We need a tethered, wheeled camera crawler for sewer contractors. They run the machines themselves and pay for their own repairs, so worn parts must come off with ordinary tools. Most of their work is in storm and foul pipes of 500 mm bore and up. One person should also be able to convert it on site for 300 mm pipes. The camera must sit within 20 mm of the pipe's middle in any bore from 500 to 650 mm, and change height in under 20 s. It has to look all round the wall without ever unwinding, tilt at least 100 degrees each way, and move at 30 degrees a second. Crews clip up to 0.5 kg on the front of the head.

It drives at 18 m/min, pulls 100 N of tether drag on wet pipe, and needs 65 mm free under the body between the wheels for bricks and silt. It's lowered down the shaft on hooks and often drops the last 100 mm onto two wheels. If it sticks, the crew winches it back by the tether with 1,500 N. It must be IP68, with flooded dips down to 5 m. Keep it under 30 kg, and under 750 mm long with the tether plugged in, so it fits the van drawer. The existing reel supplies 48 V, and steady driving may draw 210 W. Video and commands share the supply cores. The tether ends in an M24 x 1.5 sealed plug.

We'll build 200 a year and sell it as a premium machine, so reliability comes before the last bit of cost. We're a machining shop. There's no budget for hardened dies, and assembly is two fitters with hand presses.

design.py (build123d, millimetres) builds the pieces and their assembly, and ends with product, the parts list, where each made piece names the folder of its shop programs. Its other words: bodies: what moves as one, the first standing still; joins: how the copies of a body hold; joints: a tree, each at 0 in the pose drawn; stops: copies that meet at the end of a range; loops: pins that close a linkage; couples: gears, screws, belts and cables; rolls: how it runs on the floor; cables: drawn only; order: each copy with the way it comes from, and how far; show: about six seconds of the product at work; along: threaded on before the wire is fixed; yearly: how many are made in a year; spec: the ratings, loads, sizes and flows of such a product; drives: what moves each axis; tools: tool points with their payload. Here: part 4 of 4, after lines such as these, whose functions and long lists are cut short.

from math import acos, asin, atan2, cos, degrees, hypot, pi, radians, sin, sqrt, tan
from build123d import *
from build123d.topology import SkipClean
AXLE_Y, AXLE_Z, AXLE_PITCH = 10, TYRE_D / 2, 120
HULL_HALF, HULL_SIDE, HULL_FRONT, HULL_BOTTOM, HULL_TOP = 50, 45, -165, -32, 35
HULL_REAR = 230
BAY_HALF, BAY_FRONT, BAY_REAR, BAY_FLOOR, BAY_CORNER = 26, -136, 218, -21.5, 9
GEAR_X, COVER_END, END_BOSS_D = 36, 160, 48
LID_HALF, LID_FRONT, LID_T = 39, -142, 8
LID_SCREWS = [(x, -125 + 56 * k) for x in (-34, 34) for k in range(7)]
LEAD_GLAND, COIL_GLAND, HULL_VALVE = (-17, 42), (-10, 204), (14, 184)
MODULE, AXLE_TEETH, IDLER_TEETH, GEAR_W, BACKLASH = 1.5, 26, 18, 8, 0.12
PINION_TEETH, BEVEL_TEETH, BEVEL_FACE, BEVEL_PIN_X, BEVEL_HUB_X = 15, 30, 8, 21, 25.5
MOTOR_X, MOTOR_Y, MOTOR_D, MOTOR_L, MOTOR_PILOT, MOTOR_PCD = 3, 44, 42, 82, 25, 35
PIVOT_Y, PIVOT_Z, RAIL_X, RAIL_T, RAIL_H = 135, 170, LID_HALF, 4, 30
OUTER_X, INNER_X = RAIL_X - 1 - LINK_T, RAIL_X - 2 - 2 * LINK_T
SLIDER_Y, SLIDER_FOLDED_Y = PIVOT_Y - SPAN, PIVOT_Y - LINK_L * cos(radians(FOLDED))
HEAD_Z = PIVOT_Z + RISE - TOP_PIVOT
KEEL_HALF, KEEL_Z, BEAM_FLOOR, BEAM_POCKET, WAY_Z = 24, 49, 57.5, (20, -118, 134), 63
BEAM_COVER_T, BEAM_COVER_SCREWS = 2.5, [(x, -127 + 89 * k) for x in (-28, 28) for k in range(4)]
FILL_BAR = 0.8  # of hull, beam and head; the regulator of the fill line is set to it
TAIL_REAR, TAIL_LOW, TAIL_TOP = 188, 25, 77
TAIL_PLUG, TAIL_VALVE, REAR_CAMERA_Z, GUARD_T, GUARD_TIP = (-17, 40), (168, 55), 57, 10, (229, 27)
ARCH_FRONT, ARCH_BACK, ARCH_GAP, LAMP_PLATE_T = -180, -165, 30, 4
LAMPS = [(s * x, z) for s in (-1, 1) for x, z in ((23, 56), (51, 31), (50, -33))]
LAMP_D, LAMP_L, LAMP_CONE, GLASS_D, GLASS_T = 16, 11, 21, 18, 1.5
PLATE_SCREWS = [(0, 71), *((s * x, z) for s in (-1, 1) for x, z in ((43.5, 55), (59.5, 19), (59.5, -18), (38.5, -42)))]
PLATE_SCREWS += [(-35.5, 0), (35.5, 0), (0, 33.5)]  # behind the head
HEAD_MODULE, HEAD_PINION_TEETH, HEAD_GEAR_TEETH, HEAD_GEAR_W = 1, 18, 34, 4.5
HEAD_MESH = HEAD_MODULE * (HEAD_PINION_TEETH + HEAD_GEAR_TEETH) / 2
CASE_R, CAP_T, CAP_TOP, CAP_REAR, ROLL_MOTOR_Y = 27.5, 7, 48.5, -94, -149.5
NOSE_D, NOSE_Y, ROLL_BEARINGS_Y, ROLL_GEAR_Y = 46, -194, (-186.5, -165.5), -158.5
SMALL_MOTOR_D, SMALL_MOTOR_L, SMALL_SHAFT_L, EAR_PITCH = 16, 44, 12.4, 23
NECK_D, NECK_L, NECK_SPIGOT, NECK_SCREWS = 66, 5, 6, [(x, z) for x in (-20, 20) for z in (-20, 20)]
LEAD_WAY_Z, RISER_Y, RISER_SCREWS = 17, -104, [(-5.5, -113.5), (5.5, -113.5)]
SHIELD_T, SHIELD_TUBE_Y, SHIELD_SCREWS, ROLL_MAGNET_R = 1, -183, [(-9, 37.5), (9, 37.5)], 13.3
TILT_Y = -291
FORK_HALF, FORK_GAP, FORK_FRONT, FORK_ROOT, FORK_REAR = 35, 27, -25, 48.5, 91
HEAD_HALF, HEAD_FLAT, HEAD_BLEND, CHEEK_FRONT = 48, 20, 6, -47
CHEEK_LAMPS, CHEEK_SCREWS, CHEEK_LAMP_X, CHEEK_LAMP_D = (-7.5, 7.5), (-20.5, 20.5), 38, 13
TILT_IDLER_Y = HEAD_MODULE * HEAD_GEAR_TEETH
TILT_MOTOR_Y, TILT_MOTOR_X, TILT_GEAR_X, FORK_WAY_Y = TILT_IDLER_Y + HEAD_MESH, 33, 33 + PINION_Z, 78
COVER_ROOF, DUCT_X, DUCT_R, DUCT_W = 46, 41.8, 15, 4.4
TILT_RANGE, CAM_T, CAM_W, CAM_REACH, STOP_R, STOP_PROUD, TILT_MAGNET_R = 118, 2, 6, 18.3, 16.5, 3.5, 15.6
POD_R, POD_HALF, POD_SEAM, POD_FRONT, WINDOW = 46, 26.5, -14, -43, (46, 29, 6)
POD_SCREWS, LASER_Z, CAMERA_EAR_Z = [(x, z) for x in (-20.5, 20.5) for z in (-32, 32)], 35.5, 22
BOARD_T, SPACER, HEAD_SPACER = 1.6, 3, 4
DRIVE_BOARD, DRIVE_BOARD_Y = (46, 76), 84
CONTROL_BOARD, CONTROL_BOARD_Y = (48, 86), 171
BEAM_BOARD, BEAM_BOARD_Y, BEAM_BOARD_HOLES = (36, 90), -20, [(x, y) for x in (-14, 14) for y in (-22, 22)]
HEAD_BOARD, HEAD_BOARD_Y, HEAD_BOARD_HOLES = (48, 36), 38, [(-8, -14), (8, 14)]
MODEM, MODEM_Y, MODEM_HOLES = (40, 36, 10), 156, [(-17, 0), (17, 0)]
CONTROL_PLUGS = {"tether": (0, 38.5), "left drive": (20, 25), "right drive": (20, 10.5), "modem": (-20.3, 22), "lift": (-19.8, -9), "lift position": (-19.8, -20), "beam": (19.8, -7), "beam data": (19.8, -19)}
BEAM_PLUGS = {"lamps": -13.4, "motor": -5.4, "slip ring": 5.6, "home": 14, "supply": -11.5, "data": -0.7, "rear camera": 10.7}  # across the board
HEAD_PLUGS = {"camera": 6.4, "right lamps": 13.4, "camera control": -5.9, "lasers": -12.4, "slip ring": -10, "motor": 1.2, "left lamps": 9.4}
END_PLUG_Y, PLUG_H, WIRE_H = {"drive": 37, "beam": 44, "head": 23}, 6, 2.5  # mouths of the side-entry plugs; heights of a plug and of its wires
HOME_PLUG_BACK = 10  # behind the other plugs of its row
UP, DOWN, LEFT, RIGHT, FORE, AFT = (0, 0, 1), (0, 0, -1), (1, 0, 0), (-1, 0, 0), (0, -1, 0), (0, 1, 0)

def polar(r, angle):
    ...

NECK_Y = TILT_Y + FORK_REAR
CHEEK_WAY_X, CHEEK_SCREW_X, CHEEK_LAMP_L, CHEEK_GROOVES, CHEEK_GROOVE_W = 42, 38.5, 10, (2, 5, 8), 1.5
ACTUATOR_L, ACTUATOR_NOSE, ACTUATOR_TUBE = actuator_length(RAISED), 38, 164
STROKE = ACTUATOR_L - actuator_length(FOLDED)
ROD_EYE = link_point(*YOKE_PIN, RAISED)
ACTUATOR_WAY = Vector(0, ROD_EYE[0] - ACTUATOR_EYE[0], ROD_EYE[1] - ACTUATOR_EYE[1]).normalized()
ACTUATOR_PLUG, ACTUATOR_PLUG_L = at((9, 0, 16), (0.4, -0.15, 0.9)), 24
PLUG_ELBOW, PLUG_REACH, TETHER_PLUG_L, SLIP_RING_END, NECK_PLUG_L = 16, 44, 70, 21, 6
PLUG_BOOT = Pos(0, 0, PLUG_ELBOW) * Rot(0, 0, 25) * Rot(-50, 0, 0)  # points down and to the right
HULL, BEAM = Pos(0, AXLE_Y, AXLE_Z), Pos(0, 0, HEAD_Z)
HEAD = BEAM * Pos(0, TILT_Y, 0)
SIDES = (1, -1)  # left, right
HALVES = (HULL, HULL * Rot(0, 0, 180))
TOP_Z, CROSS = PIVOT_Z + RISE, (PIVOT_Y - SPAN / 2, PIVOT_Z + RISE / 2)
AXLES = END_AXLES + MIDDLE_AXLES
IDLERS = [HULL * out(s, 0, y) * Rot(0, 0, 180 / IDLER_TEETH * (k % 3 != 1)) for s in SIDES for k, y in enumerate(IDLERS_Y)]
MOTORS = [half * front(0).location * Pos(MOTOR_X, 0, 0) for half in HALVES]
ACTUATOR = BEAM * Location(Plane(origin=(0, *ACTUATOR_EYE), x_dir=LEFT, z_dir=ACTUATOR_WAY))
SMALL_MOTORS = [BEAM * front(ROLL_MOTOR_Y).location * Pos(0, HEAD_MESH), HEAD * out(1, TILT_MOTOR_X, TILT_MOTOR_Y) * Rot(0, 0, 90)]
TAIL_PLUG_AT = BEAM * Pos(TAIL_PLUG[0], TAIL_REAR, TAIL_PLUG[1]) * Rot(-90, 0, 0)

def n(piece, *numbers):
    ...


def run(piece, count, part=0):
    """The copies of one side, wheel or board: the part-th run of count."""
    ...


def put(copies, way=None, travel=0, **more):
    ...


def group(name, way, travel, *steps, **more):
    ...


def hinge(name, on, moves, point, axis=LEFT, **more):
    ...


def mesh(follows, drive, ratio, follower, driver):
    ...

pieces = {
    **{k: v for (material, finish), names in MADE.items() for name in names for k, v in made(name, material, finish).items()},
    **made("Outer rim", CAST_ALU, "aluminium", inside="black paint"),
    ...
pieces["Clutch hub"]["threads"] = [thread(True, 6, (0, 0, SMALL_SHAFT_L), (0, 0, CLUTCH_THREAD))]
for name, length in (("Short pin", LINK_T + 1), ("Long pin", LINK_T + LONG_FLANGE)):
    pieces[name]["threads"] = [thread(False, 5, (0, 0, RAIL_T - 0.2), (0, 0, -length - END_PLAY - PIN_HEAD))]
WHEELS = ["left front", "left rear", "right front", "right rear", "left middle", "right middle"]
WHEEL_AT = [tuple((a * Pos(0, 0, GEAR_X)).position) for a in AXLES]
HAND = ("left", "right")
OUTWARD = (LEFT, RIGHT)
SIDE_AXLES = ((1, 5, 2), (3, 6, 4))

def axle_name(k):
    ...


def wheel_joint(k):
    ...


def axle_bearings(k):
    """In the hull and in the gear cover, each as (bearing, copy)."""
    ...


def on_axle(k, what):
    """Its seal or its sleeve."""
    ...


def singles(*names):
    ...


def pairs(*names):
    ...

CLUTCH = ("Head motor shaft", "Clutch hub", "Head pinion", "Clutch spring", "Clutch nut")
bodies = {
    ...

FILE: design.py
    "actuator rod": ["Actuator rod-1", "Eye bush-2"],
    "rotation pinion": singles(*CLUTCH),
    "fork": [*singles("Fork", "Spindle", "Spindle sleeve", "Roll gear", "Home magnet", "Spindle key", "Spindle circlip", "Slip ring body", "Slip ring screw", "Neck plug", "Neck seal", "Head board", "Idler screw", "Lead duct"),
             *n("Head motor", 2), *n("Head motor screw", 3, 4), *n("Fill valve", 3), *pairs("Stop pin"),
             *pairs("Spindle bearing inner ring", "Fork cover", "Fork cover seal", "Lead sleeve", "Cheek gasket", "Cheek", "Cheek glass", "Port screw", "Head board spacer", "Head board screw", "Tilt bearing outer ring", "Tilt seal"),
             *run("Neck screw", 4), *run("Fork cover screw", 12), *run("Cheek screw", 4), *run("Cheek lamp", 4)],
    "tilt pinion": [f"{p}-2" for p in CLUTCH],
    "tilt idler": n("Tilt idler"),
    "pod": [*singles("Pod shell", "Pod front", "Pod seal", "Zoom camera", "Window", "Window frame", "Tilt gear", "Stop cam", "Tilt shim", "Tilt wave washer"),
            *pairs("Trunnion", "Trunnion seal", "Trunnion dowel", "Tilt bearing inner ring", "Camera screw", "Laser"),
            *n("Home magnet", 2), *n("Port screw", 3), *run("Tilt gear screw", 3), *run("Trunnion screw", 3), *run("Pod screw", 4)],
}

# The seal sleeves and clutch hubs are bedded in retaining compound, the axles' sleeves in a weak one that lets go when warmed.
# The axle bearings' outer rings are only pushed home by hand, and stay between the shoulders of hull, cover and axle. The clutch nuts get wicking thread locker once they are set.
joins = [["Socket insert-1", "Tether socket-1", "glue"], ["Rear camera-1", "Tail block-1", "glue"], ["Spindle seal-1", "Lamp housing-1", "press"], ["Spindle sleeve-1", "Spindle-1", "glue"],
         ["Neck plug-1", "Fork-1", "glue"], ["Home switch-1", "Lead shield-1", "glue"], ["Lead duct-1", "Fork cover-1", "glue"], ["Home magnet-1", "Roll gear-1", "glue"], ["Home magnet-2", "Stop cam-1", "glue"],
         ["Spindle circlip-1", "Spindle-1", "snap"], ["Window-1", "Pod front-1", "glue"], ["Window frame-1", "Window-1", "glue"],
         ["Eye bush-1", "Actuator motor-1", "press"], ["Eye bush-2", "Actuator rod-1", "press"], ["Gap pad-1", "Lid-1", "glue"], ["Gap pad-2", "Lid-1", "glue"], ["Gap pad-3", "Hull-1", "glue"]]
for k in range(1, 7):
    cover_k = f"Gear cover-{1 if k in SIDE_AXLES[0] else 2}"
    for (name, copy), housing in zip(axle_bearings(k), ("Hull-1", cover_k)):
        joins += [[f"{name} outer ring-{copy}", housing, "press"], [f"{name} inner ring-{copy}", f"Heel ring-{k}" if name == "Heel bearing" else axle_name(k), "press"]]
    joins += [[on_axle(k, "seal"), cover_k, "press"], [on_axle(k, "sleeve"), axle_name(k), "glue"], [f"Lamp glass-{k}", "Lamp plate-1", "glue"], [f"Arch lamp-{k}", "Lamp housing-1", "glue"]]
for k in range(1, 13):
    joins += [[f"Idler pin-{k}", "Hull-1", "press"], [f"Idler bearing-{k}", f"Idler-{k}", "press"]]
for k in range(1, 5):  # the lugged tyres are bonded to their hubs, and the cheek lamps bedded in thermal glue
    joins += [[f"Heel ring-{k}", f"End axle-{k}", "press"], [f"Inner tyre-{k}", f"Inner hub-{k}", "glue"], [f"Cheek lamp-{k}", f"Cheek-{(k + 1) // 2}", "glue"], *([pin, f"Adapter-{k}", "press"] for pin in run("Drive pin", 4, k - 1))]
for k in (1, 2):  # the rods are TIG welded
    joins += [[f"Middle tyre-{k}", f"Middle hub-{k}", "glue"], [f"Bevel pin-{k}", f"Middle axle-{k}", "press"],
              ["Bail-1", f"Rod bracket-{k}", "weld"], [f"Lifting rod-{k}", f"Lifting bracket-{k}", "weld"],
              *([f"{b} {ring} ring-{k}", f"{seated}-{k}", "press"] for b in ("Pinion bearing", "Pinion heel bearing") for ring, seated in (("outer", "Motor bracket"), ("inner", "Bevel pinion"))),
              [f"Clutch hub-{k}", f"Head motor shaft-{k}", "glue"], [f"Clutch nut-{k}", f"Clutch hub-{k}", "glue"],
              [f"Motor cap dowel-{k}", "Lamp housing-1", "press"], [f"Stop pin-{k}", "Fork-1", "press"], [f"Centre pin-{k}", f"Outer link-{k}", "press"],
              [f"Short bush-{k}", f"Outer link-{k}", "press"], [f"Short bush-{k + 2}", f"Inner link-{k}", "press"], [f"Long bush-{k}", f"Inner link-{k}", "press"],
              [f"Slider pin-{k}", f"Outer link-{k}", "press"], ["Slider shaft-1", f"Inner link-{k}", "press"],
              [f"Spindle bearing outer ring-{k}", "Lamp housing-1", "press"], [f"Spindle bearing inner ring-{k}", "Spindle-1", "press"],
              [f"Tilt bearing outer ring-{k}", "Fork-1", "press"], [f"Tilt seal-{k}", "Fork-1", "press"],
              [f"Trunnion dowel-{k}", f"Trunnion-{k}", "press"], [f"Cheek glass-{k}", f"Cheek-{k}", "glue"], [f"Laser-{k}", "Pod front-1", "glue"], [f"Lead sleeve-{k}", f"Fork cover-{k}", "press"]]

joints = [
    *(hinge(wheel_joint(k), "hull", f"{WHEELS[k - 1]} axle", WHEEL_AT[k - 1]) for k in range(1, 7)),
    *(hinge(f"idler {k + 1}", "hull", f"idler {k + 1}", (i * Pos(0, 0, GEAR_X + 4)).position) for k, i in enumerate(IDLERS)),
    *(hinge(f"{hand} motor", "hull", f"{hand} motor shaft", (m * Pos(0, 0, MOTOR_Y)).position, AFT) for hand, m in zip(HAND, MOTORS)),
    *(hinge(f"{hand} link", "hull", f"{hand} link", (s * OUTER_X, PIVOT_Y, PIVOT_Z)) for hand, s in zip(HAND, SIDES)),
    hinge("scissor", "left link", "inner links", (INNER_X, *CROSS)),
    hinge("beam pivot", "inner links", "beam", (INNER_X, PIVOT_Y, TOP_Z)),
    hinge("actuator eye", "beam", "actuator", ACTUATOR.position),
    {"name": "lift", "type": "slide", "on": "actuator", "moves": "actuator rod", "at": list((ACTUATOR * Pos(0, 0, ACTUATOR_TUBE)).position), "axis": list(ACTUATOR_WAY), "range": [-round(STROKE, 2), 0]},
    hinge("rotation", "beam", "fork", (0, ROLL_BEARINGS_Y[0], HEAD_Z), AFT),
    hinge("rotation motor", "beam", "rotation pinion", SMALL_MOTORS[0].position, AFT),
    hinge("tilt", "fork", "pod", HEAD.position, range=[-TILT_RANGE, TILT_RANGE]),
    hinge("tilt idler", "fork", "tilt idler", (HEAD * Pos(TILT_GEAR_X, TILT_IDLER_Y, 0)).position),
    hinge("tilt motor", "fork", "tilt pinion", SMALL_MOTORS[1].position),
]
stops = [{"joint": "tilt", "at": s * TILT_RANGE, "between": ["Stop cam-1", f"Stop pin-{k}"]} for k, s in ((1, -1), (2, 1))]
loops = [
    {"between": ["actuator rod", "inner links"], "at": [0, ROD_EYE[0], HEAD_Z + ROD_EYE[1]], "axis": LEFT},
    {"between": ["right link", "inner links"], "at": [-INNER_X, *CROSS], "axis": LEFT},
    {"between": ["hull", "inner links"], "type": "slot", "along": AFT, "at": [RAIL_X + RAIL_T / 2, SLIDER_Y, PIVOT_Z], "axis": LEFT},
    {"between": ["beam", "left link"], "type": "slot", "along": AFT, "at": [RAIL_X + RAIL_T / 2, SLIDER_Y, TOP_Z], "axis": LEFT},
]
couples = [
    mesh("rotation motor", "rotation", -HEAD_GEAR_TEETH / HEAD_PINION_TEETH, "Head pinion-1", "Roll gear-1"),
    mesh("tilt idler", "tilt", -1, "Tilt idler-1", "Tilt gear-1"),
    mesh("tilt motor", "tilt idler", -HEAD_GEAR_TEETH / HEAD_PINION_TEETH, "Head pinion-2", "Tilt idler-1"),
]
for s, (fore, middle, aft) in enumerate(SIDE_AXLES):
    for start, idlers, end in ((fore, (1, 2, 3), middle), (middle, (4, 5, 6), aft)):
        train = [(wheel_joint(start), f"Axle gear-{start}", AXLE_TEETH), *((f"idler {6 * s + k}", f"Idler-{6 * s + k}", IDLER_TEETH) for k in idlers), (wheel_joint(end), f"Axle gear-{end}", AXLE_TEETH)]
        couples += [mesh(b[0], a[0], -a[2] / b[2], b[1], a[1]) for a, b in zip(train, train[1:])]
    couples.append(mesh(f"{HAND[s]} motor", wheel_joint(middle), BEVEL_TEETH / PINION_TEETH, f"Bevel pinion-{s + 1}", f"Bevel wheel-{s + 1}"))


def bearing(name, k, way, travel=25):
    return put([f"{name} outer ring-{k}", f"{name} inner ring-{k}"], way, travel)


def drive_steps(s):
    """Axles, gears and cover of one side. An anvil in the empty bay backs each inner ring as a heel ring or an axle is pressed in."""
    k, way, back, axles = s + 1, OUTWARD[s], OUTWARD[1 - s], SIDE_AXLES[s]
    steps = [*(bearing(*axle_bearings(a)[0], way) for a in axles), put([f"Heel ring-{a}" for a in axles if a < 5], way, 30), put(run("Idler pin", 6, s), way, 30)]
    for a in axles:
        key_way = (AXLES[a - 1] * Pos(1, 0, 0)).position - AXLES[a - 1].position
        steps += group(f"axle {a}", way, 45, put([axle_name(a)]), put(n("Axle key", a), key_way, 10), put(n("Axle gear", a), back, 40))
    for i in range(6 * s + 1, 6 * s + 7):
        steps += group(f"idler {i}", way, 70, put(n("Idler", i)), put(n("Idler bearing", i), way, 12))
    steps.append(put(n("Gear cover seal", k), way, 60))
    steps += group(f"gear cover {k}", way, 60, put(n("Gear cover", k)), *(bearing(*axle_bearings(a)[1], back, 40) for a in axles), put([on_axle(a, "seal") for a in axles], way, 12))
    return [*steps, put(run("Gear cover screw", 14, s), way, 20), put([on_axle(a, "sleeve") for a in axles], way, 45)]


def bevel_steps(s):
    """The wheel goes down between the ends of the two middle axles, and slides outward onto its own.
    Its pin lies along the empty bay, so that a C-frame press reaches both sides of the hub."""
    return [put(n("Bevel wheel", s + 1), path=[[-SIDES[s] * 15, 0, 0], [0, 0, 65]]), put(n("Bevel pin", s + 1), path=[[0, 35, 0], [0, 0, 50]])]


def motor_steps(s):
    """The pinion is pressed into its first bearing while an anvil can pass through the seat of the second; a flat punch then takes both rings of that one."""
    k, way, back = s + 1, (AFT, FORE)[s], (FORE, AFT)[s]
    return [*group(f"motor {k}", None, 0, put(n("Motor bracket", k)), bearing("Pinion bearing", k, way), put(n("Bevel pinion", k), way, 22), bearing("Pinion heel bearing", k, back),
                   *group(f"gearmotor {k}", back, 35, put([f"Drive motor-{k}", f"Drive motor shaft-{k}"]), put(n("Motor key", k), OUTWARD[1 - s], 5)), put(run("Motor screw", 4, s), way, 30),
                   path=[[0, 8.8 * back[1], 0], [0, 0, 65]]),
            put(run("Bracket screw", 4, s), UP, 70)]


def board_steps(board_copy, part, way):
    return [put([*run("Board spacer", 4, part), *n("Gap pad", part + 1) * (part < 3)], way, 60), put([board_copy], way, 60), put(run("Board screw", 4, part), way, 60)]


def scissor_steps(s):
    """The two links of one side, joined at their middles."""
    k, way, back = s + 1, OUTWARD[s], OUTWARD[1 - s]
    return [*group(f"scissor {k}", way, 20, put(n("Inner link", k)), put([f"Long bush-{k}", f"Short bush-{k + 2}"], way, 10),
                   *group(f"outer link {k}", way, 15, put(n("Outer link", k)), put([f"Short bush-{k}", f"Centre pin-{k}"], way, 14), put(n("Slider pin", k), back, 15), put(n("Buffer", k), back, 10), put(n("Buffer screw", k), back, 14)),
                   put(n("Slider washer", k + 4), back, 5), put(n("Slider screw", k + 4), back, 14)), put(run("Yoke screw", 2, s), way, 16)]


def rail_steps(s):
    k, way, back = s + 1, OUTWARD[s], OUTWARD[1 - s]
    return [put([f"Short bush-{k + 4}", f"Long bush-{k + 2}"], way, 14), put([f"Short pin-{k}", f"Long pin-{k}"], back, 20),
            put(n("Base rail", k), way, 15), put(n("Top rail", k), way, 15), put(n("Pivot screw", k), way, 14), put(n("Slider washer", k, k + 2), way, 5), put(n("Slider screw", k, k + 2), way, 14)]


def fork_side_steps(s):
    """The cheek goes on its cover first, so that the lamps' lead is through before the cover is shut."""
    k, way = s + 1, OUTWARD[s]
    return [*group(f"fork cover {k}", way, 15, put(n("Fork cover", k)), put(n("Fork cover seal", k), OUTWARD[1 - s], 5), put(n("Lead sleeve", k), FORE, 8), put(n("Cheek gasket", k), FORE, 25),
                   *group(f"cheek {k}", FORE, 30, put(n("Cheek", k)), put(run("Cheek lamp", 2, s), FORE, 16), put(n("Cheek glass", k), FORE, 6), put(n("Port screw", k), way, 8)), put(run("Cheek screw", 2, s), FORE, 32),
                   *[put(n("Lead duct"), RIGHT, 15)] * (s == 0)),
            put(run("Fork cover screw", 6, s), way, 20)]


def trunnion_steps(s, ring):
    k, way = s + 1, OUTWARD[s]
    return group(f"trunnion {k}", way, 20, put(n("Trunnion", k)), put(n("Trunnion dowel", k), way, 22), put(n(ring), OUTWARD[1 - s], 20))


def small_motor_steps(k, way, *shield):
    return [put([f"Head motor-{k}", f"Head motor shaft-{k}"], way, 60), put(run("Head motor screw", 2, k - 1), way, 14), *shield, *(put(n(piece, k), way, 14) for piece in CLUTCH[1:])]


def wheel_steps(k):
    """A large wheel comes off with its adapter, by the one screw in the middle; for small pipes that screw and its washer go back on the small wheel alone.
    The rim's halves are held by screws of their own, which face the hull."""
    way = OUTWARD[k in SIDE_AXLES[1]]
    back = OUTWARD[k not in SIDE_AXLES[1]]
    if k > 4:
        return [*group(f"middle wheel {k - 4}", way, 40, put(n("Middle hub", k - 4)), put(n("Middle tyre", k - 4), way, 40)), put(n("Middle washer", k - 4), way, 6), put(n("Middle screw", k - 4), way, 26)]
    return [*group(f"inner wheel {k}", way, 50, put(n("Inner hub", k)), put(n("Inner tyre", k), way, 40)),
            *group(f"large wheel {k}", way, 15, put([f"Tyre-{k}", f"Inner tube-{k}"]), put(n("Inner rim", k), back, 45), put(n("Outer rim", k), way, 45), put(run("Rim clamp screw", 4, k - 1), back, 50),
                   *group(f"adapter {k}", back, 50, put(n("Adapter", k)), put(run("Drive pin", 4, k - 1), back, 12)), put(run("Rim screw", 4, k - 1), way, 55)),
            put(n("Adapter washer", k), way, 85), put(n("Adapter screw", k), way, 105)]


# Every lead is plugged in before the cover over its board goes on. The head comes off by its four neck screws and the neck plug.
pod_steps = group("pod", FORE, 80, put(n("Pod shell")), *(put(n("Trunnion seal", s + 1), OUTWARD[s], 6) for s in (0, 1)), put(n("Port screw", 3), UP, 8), put(n("Pod seal"), FORE, 5), put(n("Zoom camera"), FORE, 45), put(pairs("Camera screw"), FORE, 35),
                  *group("pod front", FORE, 30, put(n("Pod front")), put(pairs("Laser"), AFT, 12), put(n("Window"), FORE, 8), put(n("Window frame"), FORE, 6)), put(run("Pod screw", 4), FORE, 30))
head_steps = group(
    "head", FORE, 55, put(n("Fork")), put(n("Fill valve", 3), UP, 12), put(pairs("Stop pin"), RIGHT, 10), put(n("Neck plug"), AFT, 25),
    *(step for s in (0, 1) for step in (put(n("Tilt seal", s + 1), OUTWARD[s], 10), bearing("Tilt bearing", s + 1, OUTWARD[s]))), *pod_steps, *trunnion_steps(0, "Tilt shim"), *trunnion_steps(1, "Tilt wave washer"),
    *group("stop cam", RIGHT, 8, put(n("Stop cam")), put(n("Home magnet", 2), RIGHT, 4)), put(run("Trunnion screw", 3), RIGHT, 24), put(n("Tilt gear"), LEFT, 8), put(run("Tilt gear screw", 3), LEFT, 28),
    *small_motor_steps(2, LEFT), put(n("Tilt idler"), LEFT, 14), put(n("Idler screw"), LEFT, 14), put(pairs("Head board spacer"), RIGHT, 6), put(n("Head board"), RIGHT, 6), put(pairs("Head board screw"), RIGHT, 12),
    *fork_side_steps(0), *fork_side_steps(1), put(n("Neck seal"), AFT, 5),
    *group("spindle", AFT, 10, put(n("Spindle")), put(n("Spindle sleeve"), AFT, 50), put(singles("Slip ring body", "Slip ring core"), FORE, 35), put(n("Slip ring screw"), UP, 8)), put(run("Neck screw", 4), AFT, 60))
cap_steps = group("motor cap", AFT, 40, put(n("Motor cap")),
                  *small_motor_steps(1, FORE, *group("shield", FORE, 16, put(n("Lead shield")), put(n("Home switch"), AFT, 4)), put(pairs("Shield screw"), FORE, 10)))
# The spindle is pressed into its front bearing while an anvil can pass through the seat of the rear one; a flat punch then takes both rings of that one.
beam_steps = group(
    "beam", UP, 60, put(n("Lamp housing")), bearing("Spindle bearing", 1, FORE), put(n("Spindle seal"), FORE, 10), put(pairs("Motor cap dowel"), AFT, 10),
    put(run("Arch lamp", 6), FORE, 14), put(n("Lamp gasket"), FORE, 20), *group("lamp plate", FORE, 20, put(n("Lamp plate")), put(run("Lamp glass", 6), AFT, 5)), put(run("Lamp plate screw", len(PLATE_SCREWS)), FORE, 14),
    *head_steps, bearing("Spindle bearing", 2, AFT), put(n("Spindle key"), AFT, 15), *group("roll gear", AFT, 15, put(n("Roll gear")), put(n("Home magnet"), AFT, 4)), put(n("Spindle circlip"), AFT, 8), put(n("Motor cap seal"), AFT, 8),
    *cap_steps, put(run("Motor cap screw", 5), AFT, 16), put(n("Riser seal"), UP, 5), put(n("Wire way seal"), AFT, 8),
    put(n("Beam"), path=[[0, 1, 0], [0, 0, 40]]), put(pairs("Riser screw"), UP, 35), put(pairs("Arch screw"), path=[[0, 46, 0], [0, 0, 15]]), *board_steps("Beam board-1", 3, UP),
    *group("tail", AFT, 10, put(n("Tail block")), put(n("Tail seal"), FORE, 5), put(n("Rear camera"), AFT, 22), put(n("Tail plug"), AFT, 14), put(n("Fill valve", 2), LEFT, 12)), put(run("Tail screw", 4), AFT, 42),
    put(n("Beam seal"), UP, 5), put(n("Beam cover"), UP, 8), put(run("Beam cover screw", len(BEAM_COVER_SCREWS)), UP, 12))
order = [
    put(n("Hull")), *drive_steps(0), *drive_steps(1), *bevel_steps(0), *bevel_steps(1), *motor_steps(0), *motor_steps(1), put(n("Bevel guard"), UP, 25), put(pairs("Bevel guard screw"), UP, 30), *board_steps("Control board-1", 2, UP),
    put(n("Socket seal"), AFT, 5), *group("socket", AFT, 15, put(n("Tether socket")), put(n("Socket insert"), AFT, 20)), put(run("Socket screw", 4), AFT, 16), put(n("Lid seal"), UP, 5),
    *group("lid", UP, 20, put(n("Lid")), *board_steps("Drive board-1", 0, DOWN), *board_steps("Drive board-2", 1, DOWN), put(n("Modem"), DOWN, 10), put(pairs("Modem screw"), DOWN, 16),
           put([*pairs("Cable gland"), "Fill valve-1"], UP, 12)), put(run("Lid screw", len(LID_SCREWS)), UP, 20),
    *group("bail", FORE, 20, put(n("Bail")), put(pairs("Rod bracket"), UP, 10)), put(run("Rod bracket screw", 4), FORE, 20),
    *group("lift", UP, 40, put(n("Yoke")), *scissor_steps(0), put(n("Slider shaft"), RIGHT, 20), *scissor_steps(1), *rail_steps(0), *rail_steps(1),
           put(n("Pivot screw", 3), LEFT, 14), put(n("Cable guard"), RIGHT, 10), put(singles("Guard pivot screw", "Guard tip screw"), RIGHT, 24)),
    *(put(run("Base rail screw", 4, s), OUTWARD[s], 14) for s in (0, 1)),
    *(step for s in (0, 1) for step in (*group(f"lifting rod {s + 1}", OUTWARD[s], 20, put(n("Lifting rod", s + 1)), put(n("Lifting bracket", s + 1), DOWN, 10), put(n("Lifting lug", s + 1), FORE, 40),
                                               put(n("Lug set screw", s + 1), OUTWARD[1 - s], 6)),
                                        put([*run("Lug screw", 2, s), *run("Rod bracket screw", 2, s + 2)], OUTWARD[s], 20))),
    *beam_steps, put(run("Top rail screw", 3), LEFT, 14), put([*n("Top rail screw", 4, 5), "Guard screw-1"], RIGHT, 24),
    *group("actuator", None, 0, put(singles("Actuator motor", "Actuator tube", "Actuator rod")), put(pairs("Eye bush"), LEFT, 12), path=[[0, 0, -95], [0, -320, 0]]), put(pairs("Clevis screw"), LEFT, 24),
    *(step for k in (5, 6, 1, 2, 3, 4) for step in wheel_steps(k)), put(n("Tether plug"), AFT, 20),
]


def via(body, place, *points):
    return [(body, (place * Pos(*p)).position) for p in points]


def cable(d, finish, corners, bend=3.6):
    """Runs through corners, each rounded to `bend` diameters where there is room."""
    points = [p for _, p in corners]
    ways = [(b - a).normalized() for a, b in zip(points, points[1:])]
    turns = [0, *(tan(radians(a.get_angle(b)) / 2) for a, b in zip(ways, ways[1:])), 0]
    room = [(b - a).length / max(s + t, 1e-6) for a, b, s, t in zip(points, points[1:], turns, turns[1:])]
    through = [(corners[0][0], points[0], ways[0])]
    for k in range(1, len(points) - 1):
        (body, p), r, a, b = corners[k], min(bend * d, room[k - 1], room[k]), ways[k - 1], ways[k]
        crown = [(body, p + (b - a).normalized() * r * (hypot(1, turns[k]) - 1), (a + b).normalized())] if turns[k] > 0.3 else []
        through += [(body, p - a * r * turns[k], a), *crown, (body, p + b * r * turns[k], b)]
    through.append((corners[-1][0], points[-1], ways[-1]))
    kept = [s for s, following in zip(through, through[1:]) if (following[1] - s[1]).length > 0.3] + through[-1:]
    return {"d": d, "finish": finish, "through": [[body, [round(v, 2) for v in p], [round(v, 3) for v in way]] for body, p, way in kept]}


def wire(d, body, place, *points, finish="black plastic"):
    return cable(d, finish, via(body, place, *points))


def control_plug(name, up=0):
    x, y = CONTROL_PLUGS[name]
    return x, CONTROL_BOARD_Y + y, BAY_FLOOR + SPACER + BOARD_T + PLUG_H + up


WORLD, ORANGE, SLACK = Location(), "#ff6a13 plastic", 99
TETHER_Y, GLAND_TOP = AXLE_Y + HULL_REAR + TETHER_PLUG_L, HULL_TOP + LID_T + 22
SLEEVE = [(0, TETHER_Y, AXLE_Z), (0, TETHER_Y + 55, AXLE_Z), (-153, 391, 105), (-213, 410, 100), (-264, 440, 100)]
COIL_AT, COIL_R, COIL_PITCH, COIL_TOP, COIL_TURNS = (-35, 251), 11, 33, 309, 3
COIL = [("beam" if k < 3 * COIL_TURNS else "hull", Vector(*COIL_AT, COIL_TOP - COIL_PITCH * k / 6) + Vector(polar(COIL_R / cos(pi / 6), -60 * k))) for k in range(6 * COIL_TURNS + 1)]
DRIVE_WIRE_Z, DRIVE_PLUG_Y = HULL_TOP - SPACER - BOARD_T - WIRE_H, DRIVE_BOARD_Y - END_PLUG_Y["drive"]
BEAM_WIRE_Z, HEAD_WIRE_X = BEAM_FLOOR + SPACER + BOARD_T + 1.5, -(FORK_HALF + HEAD_SPACER + BOARD_T + 1.5)
BEAM_PLUGS_Y, HEAD_PLUGS_Y = [BEAM_BOARD_Y + s * END_PLUG_Y["beam"] for s in (-1, 1)], [HEAD_BOARD_Y + s * END_PLUG_Y["head"] for s in (-1, 1)]
CHANNEL_Y, LAMP_BACK, SHIELD_BACK, MOTOR_END = ARCH_FRONT + 4, CHEEK_FRONT + 3 + CHEEK_LAMP_L, ROLL_MOTOR_Y + 1.5, ROLL_MOTOR_Y + 2 + SMALL_MOTOR_L


def to_beam_plug(name, end=0):
    """The last run to a plug at the beam board's front (0) or rear (1)."""
    return (BEAM_PLUGS[name], BEAM_PLUGS_Y[end] + (12 if end else -12), BEAM_WIRE_Z), (BEAM_PLUGS[name], BEAM_PLUGS_Y[end] + HOME_PLUG_BACK * (name == "home"), BEAM_WIRE_Z)


def head_plug(name, end=0, off=0):
    return HEAD_WIRE_X, HEAD_PLUGS_Y[end] + (off if end else -off), HEAD_PLUGS[name]


def under_motor(x):
    """From behind the shield, under the rotation motor and up the riser."""
    return (x, SHIELD_BACK, LEAD_WAY_Z - 0.9), (x, MOTOR_END + 2.8, LEAD_WAY_Z - 0.9), (x, MOTOR_END + 2.8, BEAM_WIRE_Z)

def into_pod(d, name, z, *points):
    """Through the right trunnion."""
    return cable(d, "black plastic", [*via("fork", HEAD, head_plug(name), head_plug(name, 0, 3), (HEAD_WIRE_X, 0, z)), *via("pod", HEAD, *points)])


def lamp_link(a, b):
    step = (Vector(b) - Vector(a)).normalized() * LAMP_D / 2
    return wire(1.2, "beam", BEAM, (a[0] + step.X, CHANNEL_Y, a[1] + step.Y), (b[0] - step.X, CHANNEL_Y, b[1] - step.Y), finish="red plastic")


def to_cheek(s, z):
    """Past the trunnion and through the cover's nose to a cheek lamp."""
    return (s * 43.6, -3, 1.7 * z), (s * CHEEK_WAY_X, -15, 0.1 * z), (s * CHEEK_WAY_X, FORK_FRONT - 2.5, 0.1 * z), (s * CHEEK_LAMP_X, LAMP_BACK + 3, z), (s * CHEEK_LAMP_X, LAMP_BACK, z)


def through_duct(z):
    """From the fork's cross way up the duct's chimney, along the side on which the lamp lies, and out to the cheek."""
    s, deep, low, cut = z / abs(z), COVER_ROOF - 1.6, DUCT_X + 1.6, DUCT_R * tan(pi / 8)
    way = [(deep, FORK_WAY_Y, 1), (deep, FORK_WAY_Y, DUCT_R - 5), (deep, FORK_WAY_Y - 5, DUCT_R), (low, -cut, DUCT_R), (low, -DUCT_R, cut), (low, -DUCT_R, 0.75), (low, FORK_FRONT + 4, 0.75)]
    return (FORK_GAP, FORK_WAY_Y, s), *((x, y, s * off) for x, y, off in way), *to_cheek(1, z)[2:]


# Supply: 48 V 7.5 A from the pack at the reel, through its latching stop button, which cuts the tether and with it every drive.
#   The drives also stop when the data link is lost. The tether's cores carry video and commands too: the modem taps them, and a choke keeps the supply's capacitors off its carrier.
#   Every fuse sits in a socket. The inlet bears 9 A and has a 7 A fuse. Behind it each branch has a fuse that its plug bears, and that its source opens with twice the rating or more.
# 48 V rail: modem's tap (0.5 A fuse), link converter (0.5 A), 12 V converter (2 A), and two drive boards (3 A each),
#   each with a 36 V 3.5 A converter, a 5 A three-phase bridge that holds its motor to 2.6 A, and inputs for its Hall encoder.
# 12 V link rail, 0.6 A converter on the control board: modem and controller alone, so that the crawler drives home after a short in lift, beam or head.
# 12 V rail, 5 A converter on the control board, 3.5 A with everything at its limit: lift bridge (limited to 1.36 A, which is 1100 N), by the plain orange lead; beam and head (2.5 A fuse), by the coiled cable.
#   Beam board: bridge (0.32 A), encoder inputs and home switch of the rotation, switch of the six arch lamps (1 A fuse), rear camera (0.5 A), and the head (1.25 A) on two contacts and two rings each way.
#   Head board: bridge (0.32 A), encoder inputs and home switch of the tilt, switches of the four cheek lamps and the two lasers (0.5 A fuse), and supply (0.5 A), video and serial control of the zoom camera.
#   The converters and bridges of the hull lose their heat through gap pads into the lid and the floor.
# 3.3 V rails, a regulator on each board: controllers, RS-485 bus, encoders, home switches, the actuator's potentiometer, and a pressure sensor each in hull, beam and head. No axis has a brake: the gearing holds.
# On each board a TVS array stands between the bus's plugs and its driver.
# Each lead has a plug of its own that passes its way. The two orange cables are fitted to the lid and plug in outside; the leads under the lid are long enough to stand it beside the hull.
# Bevel guard, lead shield and lead duct keep the leads off the gears.
cables = [
    cable(14, "#f1dfe0 plastic", via("hull", WORLD, *SLEEVE), SLACK),
    cable(9, ORANGE, via("hull", WORLD, *SLEEVE, (-315, 470, 102), (-365, 528, 95), (-410, 580, 70), (-470, 640, 4.5), (-560, 700, 4.5)), SLACK),
    cable(6.5, ORANGE, [*via("beam", TAIL_PLUG_AT * PLUG_BOOT, (0, 0, PLUG_REACH), (0, 0, PLUG_REACH + 12)), *via("beam", WORLD, (-24, 254, 322)), *COIL,
                        *via("hull", HULL * Pos(*COIL_GLAND, GLAND_TOP), (0, 0, 24), (0, 0, HULL_TOP - GLAND_TOP))], SLACK),
    cable(6.5, ORANGE, [*via("actuator", ACTUATOR * ACTUATOR_PLUG, (0, 0, ACTUATOR_PLUG_L), (0, 0, ACTUATOR_PLUG_L + 22)), *via("inner links", WORLD, (16, 20, 312)),
                        *via("hull", HULL * Pos(*LEAD_GLAND, GLAND_TOP), (10, 6, 62), (0, 0, 24), (0, 0, HULL_TOP - GLAND_TOP))], SLACK),
    wire(2.5, "hull", HULL, (0, HULL_REAR + 6, 0), (*control_plug("tether")[:2], 0), control_plug("tether"), finish="red plastic"),
    wire(2.5, "hull", HULL, (10, MODEM_Y + 10, HULL_TOP - MODEM[2]), (10, MODEM_Y + 10, 8), (10, 140, 8), (-10, 140, 8), (-10, 165, 8), control_plug("modem", 19), control_plug("modem"), finish="blue plastic"),
    *(wire(2.2, "hull", HULL, (COIL_GLAND[0] + x, COIL_GLAND[1], HULL_TOP), (COIL_GLAND[0] + x, COIL_GLAND[1], z), (x - 4, control_plug(name)[1] - 16, z), (control_plug(name)[0], control_plug(name)[1] - 16, z - 6), control_plug(name, 12), control_plug(name))
      for name, x, z in (("beam", 1.2, 20), ("beam data", -1.2, 17))),
    *(wire(2, "hull", HULL, (LEAD_GLAND[0] + x, LEAD_GLAND[1], HULL_TOP), (LEAD_GLAND[0] + x, LEAD_GLAND[1], 21.5), (x - 19, 110, 18), (*control_plug(name)[:2], 18), control_plug(name)) for name, x in (("lift", 1.1), ("lift position", -1.1))),
    wire(2.5, "hull", HULL, (0, -DRIVE_PLUG_Y, DRIVE_WIRE_Z), (0, 5, DRIVE_WIRE_Z), (23.5, 28, DRIVE_WIRE_Z), (23.5, 120, DRIVE_WIRE_Z), (23.5, control_plug("left drive")[1], 20), control_plug("left drive", 10), control_plug("left drive"), finish="red plastic"),
    wire(2.5, "hull", HULL, (0, DRIVE_PLUG_Y, DRIVE_WIRE_Z), (0, 24, DRIVE_WIRE_Z), (-23.5, 24, DRIVE_WIRE_Z), (-23.5, 120, DRIVE_WIRE_Z), (-20, 150, 22), control_plug("right drive", 24), control_plug("right drive"), finish="red plastic"),
    *(wire(2.5, "hull", half, (MOTOR_X - 16, 3 - MOTOR_Y - MOTOR_L, -8), (-22, -112, -8), (-22, -55, -8), (-22, -55, 13), (-22, BAY_FRONT + 5, 13), (0, BAY_FRONT + 4, DRIVE_WIRE_Z), (0, -DRIVE_BOARD_Y - END_PLUG_Y["drive"], DRIVE_WIRE_Z))
      for half in HALVES),
    *(wire(1.8, "beam", BEAM, (TAIL_PLUG[0] + x, TAIL_REAR - 4, TAIL_PLUG[1]), (TAIL_PLUG[0] + x, 170, TAIL_PLUG[1]), (TAIL_PLUG[0] + x, 166, 54), (x - 1.5, 163, WAY_Z), (x - 1.5, 120, WAY_Z), *to_beam_plug(name, 1), finish="red plastic")
      for name, x in (("supply", -1), ("data", 1))),
    wire(1.5, "beam", BEAM, (2.5, TAIL_REAR - 18, WAY_Z), (2.5, 120, WAY_Z), *to_beam_plug("rear camera", 1)),
    wire(1.2, "beam", BEAM, (LAMPS[0][0] + LAMP_D / 2, CHANNEL_Y, LAMPS[0][1] + 1.5), (-1, CHANNEL_Y, LAMPS[0][1] + 1.5), (-1, CHANNEL_Y + 3, WAY_Z + 1.5), (-1, -112, WAY_Z + 1.5), (-10, -100, WAY_Z + 1.5), *to_beam_plug("lamps"), finish="red plastic"),
    *(lamp_link(LAMPS[a], LAMPS[b]) for a, b in ((0, 1), (1, 2), (0, 3), (3, 4), (4, 5))),
    wire(1.5, "beam", BEAM, (0, MOTOR_END - 2, HEAD_MESH + SMALL_MOTOR_D / 2), (0, MOTOR_END - 2, BEAM_WIRE_Z + 3), *to_beam_plug("motor")),
    wire(1.2, "beam", BEAM, (0, NECK_Y + SLIP_RING_END, -0.8), (0, SHIELD_BACK, -0.8), *under_motor(0), *to_beam_plug("slip ring"), finish="blue plastic"),  # a flat ribbon
    wire(0.8, "beam", BEAM, (1.5, SHIELD_BACK - 0.6, 1.5 - ROLL_MAGNET_R), (3.5, SHIELD_BACK, -5), (3.5, SHIELD_BACK, 5), *under_motor(1.8), *to_beam_plug("home")),
    wire(1.2, "fork", HEAD, (-3, FORK_REAR - NECK_SPIGOT, 3), (7, 83, 7), (7, 80, -7), (-7, 78, -7), (-7, 75.5, 7), (7, 74, 7), (3, 74, -2.6), finish="blue plastic"),  # slack to reach the neck plug
    wire(1.5, "fork", HEAD, (-4, FORK_WAY_Y - 2, -1), (-14, FORK_WAY_Y - 1, -2), (HEAD_WIRE_X, FORK_WAY_Y - 1, -2), head_plug("slip ring", 1, 6), head_plug("slip ring", 1), finish="blue plastic"),
    wire(1.2, "fork", HEAD, (TILT_MOTOR_X - 2 - SMALL_MOTOR_L, TILT_MOTOR_Y + 6.5, 0), head_plug("motor", 1, 5.5), head_plug("motor", 1)),
    into_pod(1.5, "camera", 1, (-15, 0, 1)), into_pod(1.2, "camera control", -1, (-15, 0, -1)),
    *(into_pod(0.8, "lasers", 2.4 * s, (-16.3, 0, 2.4 * s), (-16.3, POD_SEAM + 2.7, 12 * s), (-16, POD_SEAM + 2.7, 17 * s), (-7, POD_SEAM + 2.7, 28 * s), (0, POD_SEAM + 2.7, s * LASER_Z), (0, POD_SEAM - 0.2, s * LASER_Z)) for s in SIDES),
    *(wire(1, "fork", HEAD, head_plug("right lamps"), head_plug("right lamps", 0, 4), *to_cheek(-1, z)[z < 0:], finish="red plastic") for z in CHEEK_LAMPS),
    *(wire(1, "fork", HEAD, head_plug("left lamps", 1), head_plug("left lamps", 1, 6), (HEAD_WIRE_X, FORK_WAY_Y + 2.5, 2 + z / 10), (14, FORK_WAY_Y + 2.5, 2 + z / 10), *through_duct(z), finish="red plastic") for z in CHEEK_LAMPS),
]

product = {
    "name": "Sewer inspection crawler",
    "yearly": 200,
    "pieces": pieces, "bodies": bodies, "joins": joins, "joints": joints, "stops": stops, "loops": loops, "couples": couples, "cables": cables, "order": order,
    "drives": [
        *({"joint": f"{hand} drive", "by": [f"Drive motor-{k}", f"Drive motor shaft-{k}"], "rated": 9.2, "peak": 11.5, "speed": 195} for k, hand in enumerate(HAND, 1)),
        {"joint": "lift", "by": ["Actuator tube-1", "Actuator rod-1"], "rated": 800, "peak": 1100, "speed": 2},
        {"joint": "rotation", "by": ["Head motor-1", "Head motor shaft-1"], "rated": 0.9, "peak": 1.4, "speed": 30},
        {"joint": "tilt", "by": ["Head motor-2", "Head motor shaft-2"], "rated": 0.8, "peak": 1.3, "speed": 30},
    ],
    "tools": [{"on": "Pod front-1", "at": [0, TILT_Y + POD_FRONT, HEAD_Z], "payload_kg": 0.5}],
    "rolls": {"along": FORE, "wheels": [[wheel_joint(k), f"Tyre-{k}"] for k in (1, 2, 3, 4)]},
    "show": [
        {"move": {"lift": -round(STROKE, 2)}, "seconds": 1.2},
        {"move": {"roll": 300}, "seconds": 1.3},
        {"move": {"lift": 0}, "light": True, "seconds": 1.2},
        {"move": {"tilt": -90}, "seconds": 0.7},
        {"move": {"rotation": 360}, "seconds": 1.6},
        {"move": {"tilt": 60}, "seconds": 0.8},
        {"move": {"tilt": 0}, "seconds": 0.5},
    ],
    "spec": {
        "grams": 26000,
        "volts": 48, "watts": 210, "ip": 68,
        "loads": [{"on": "Tether plug-1", "newtons": 1500, "way": AFT}, *({"in": room, "bar": FILL_BAR} for room in ("Hull-1", "Beam-1"))],
    },
}
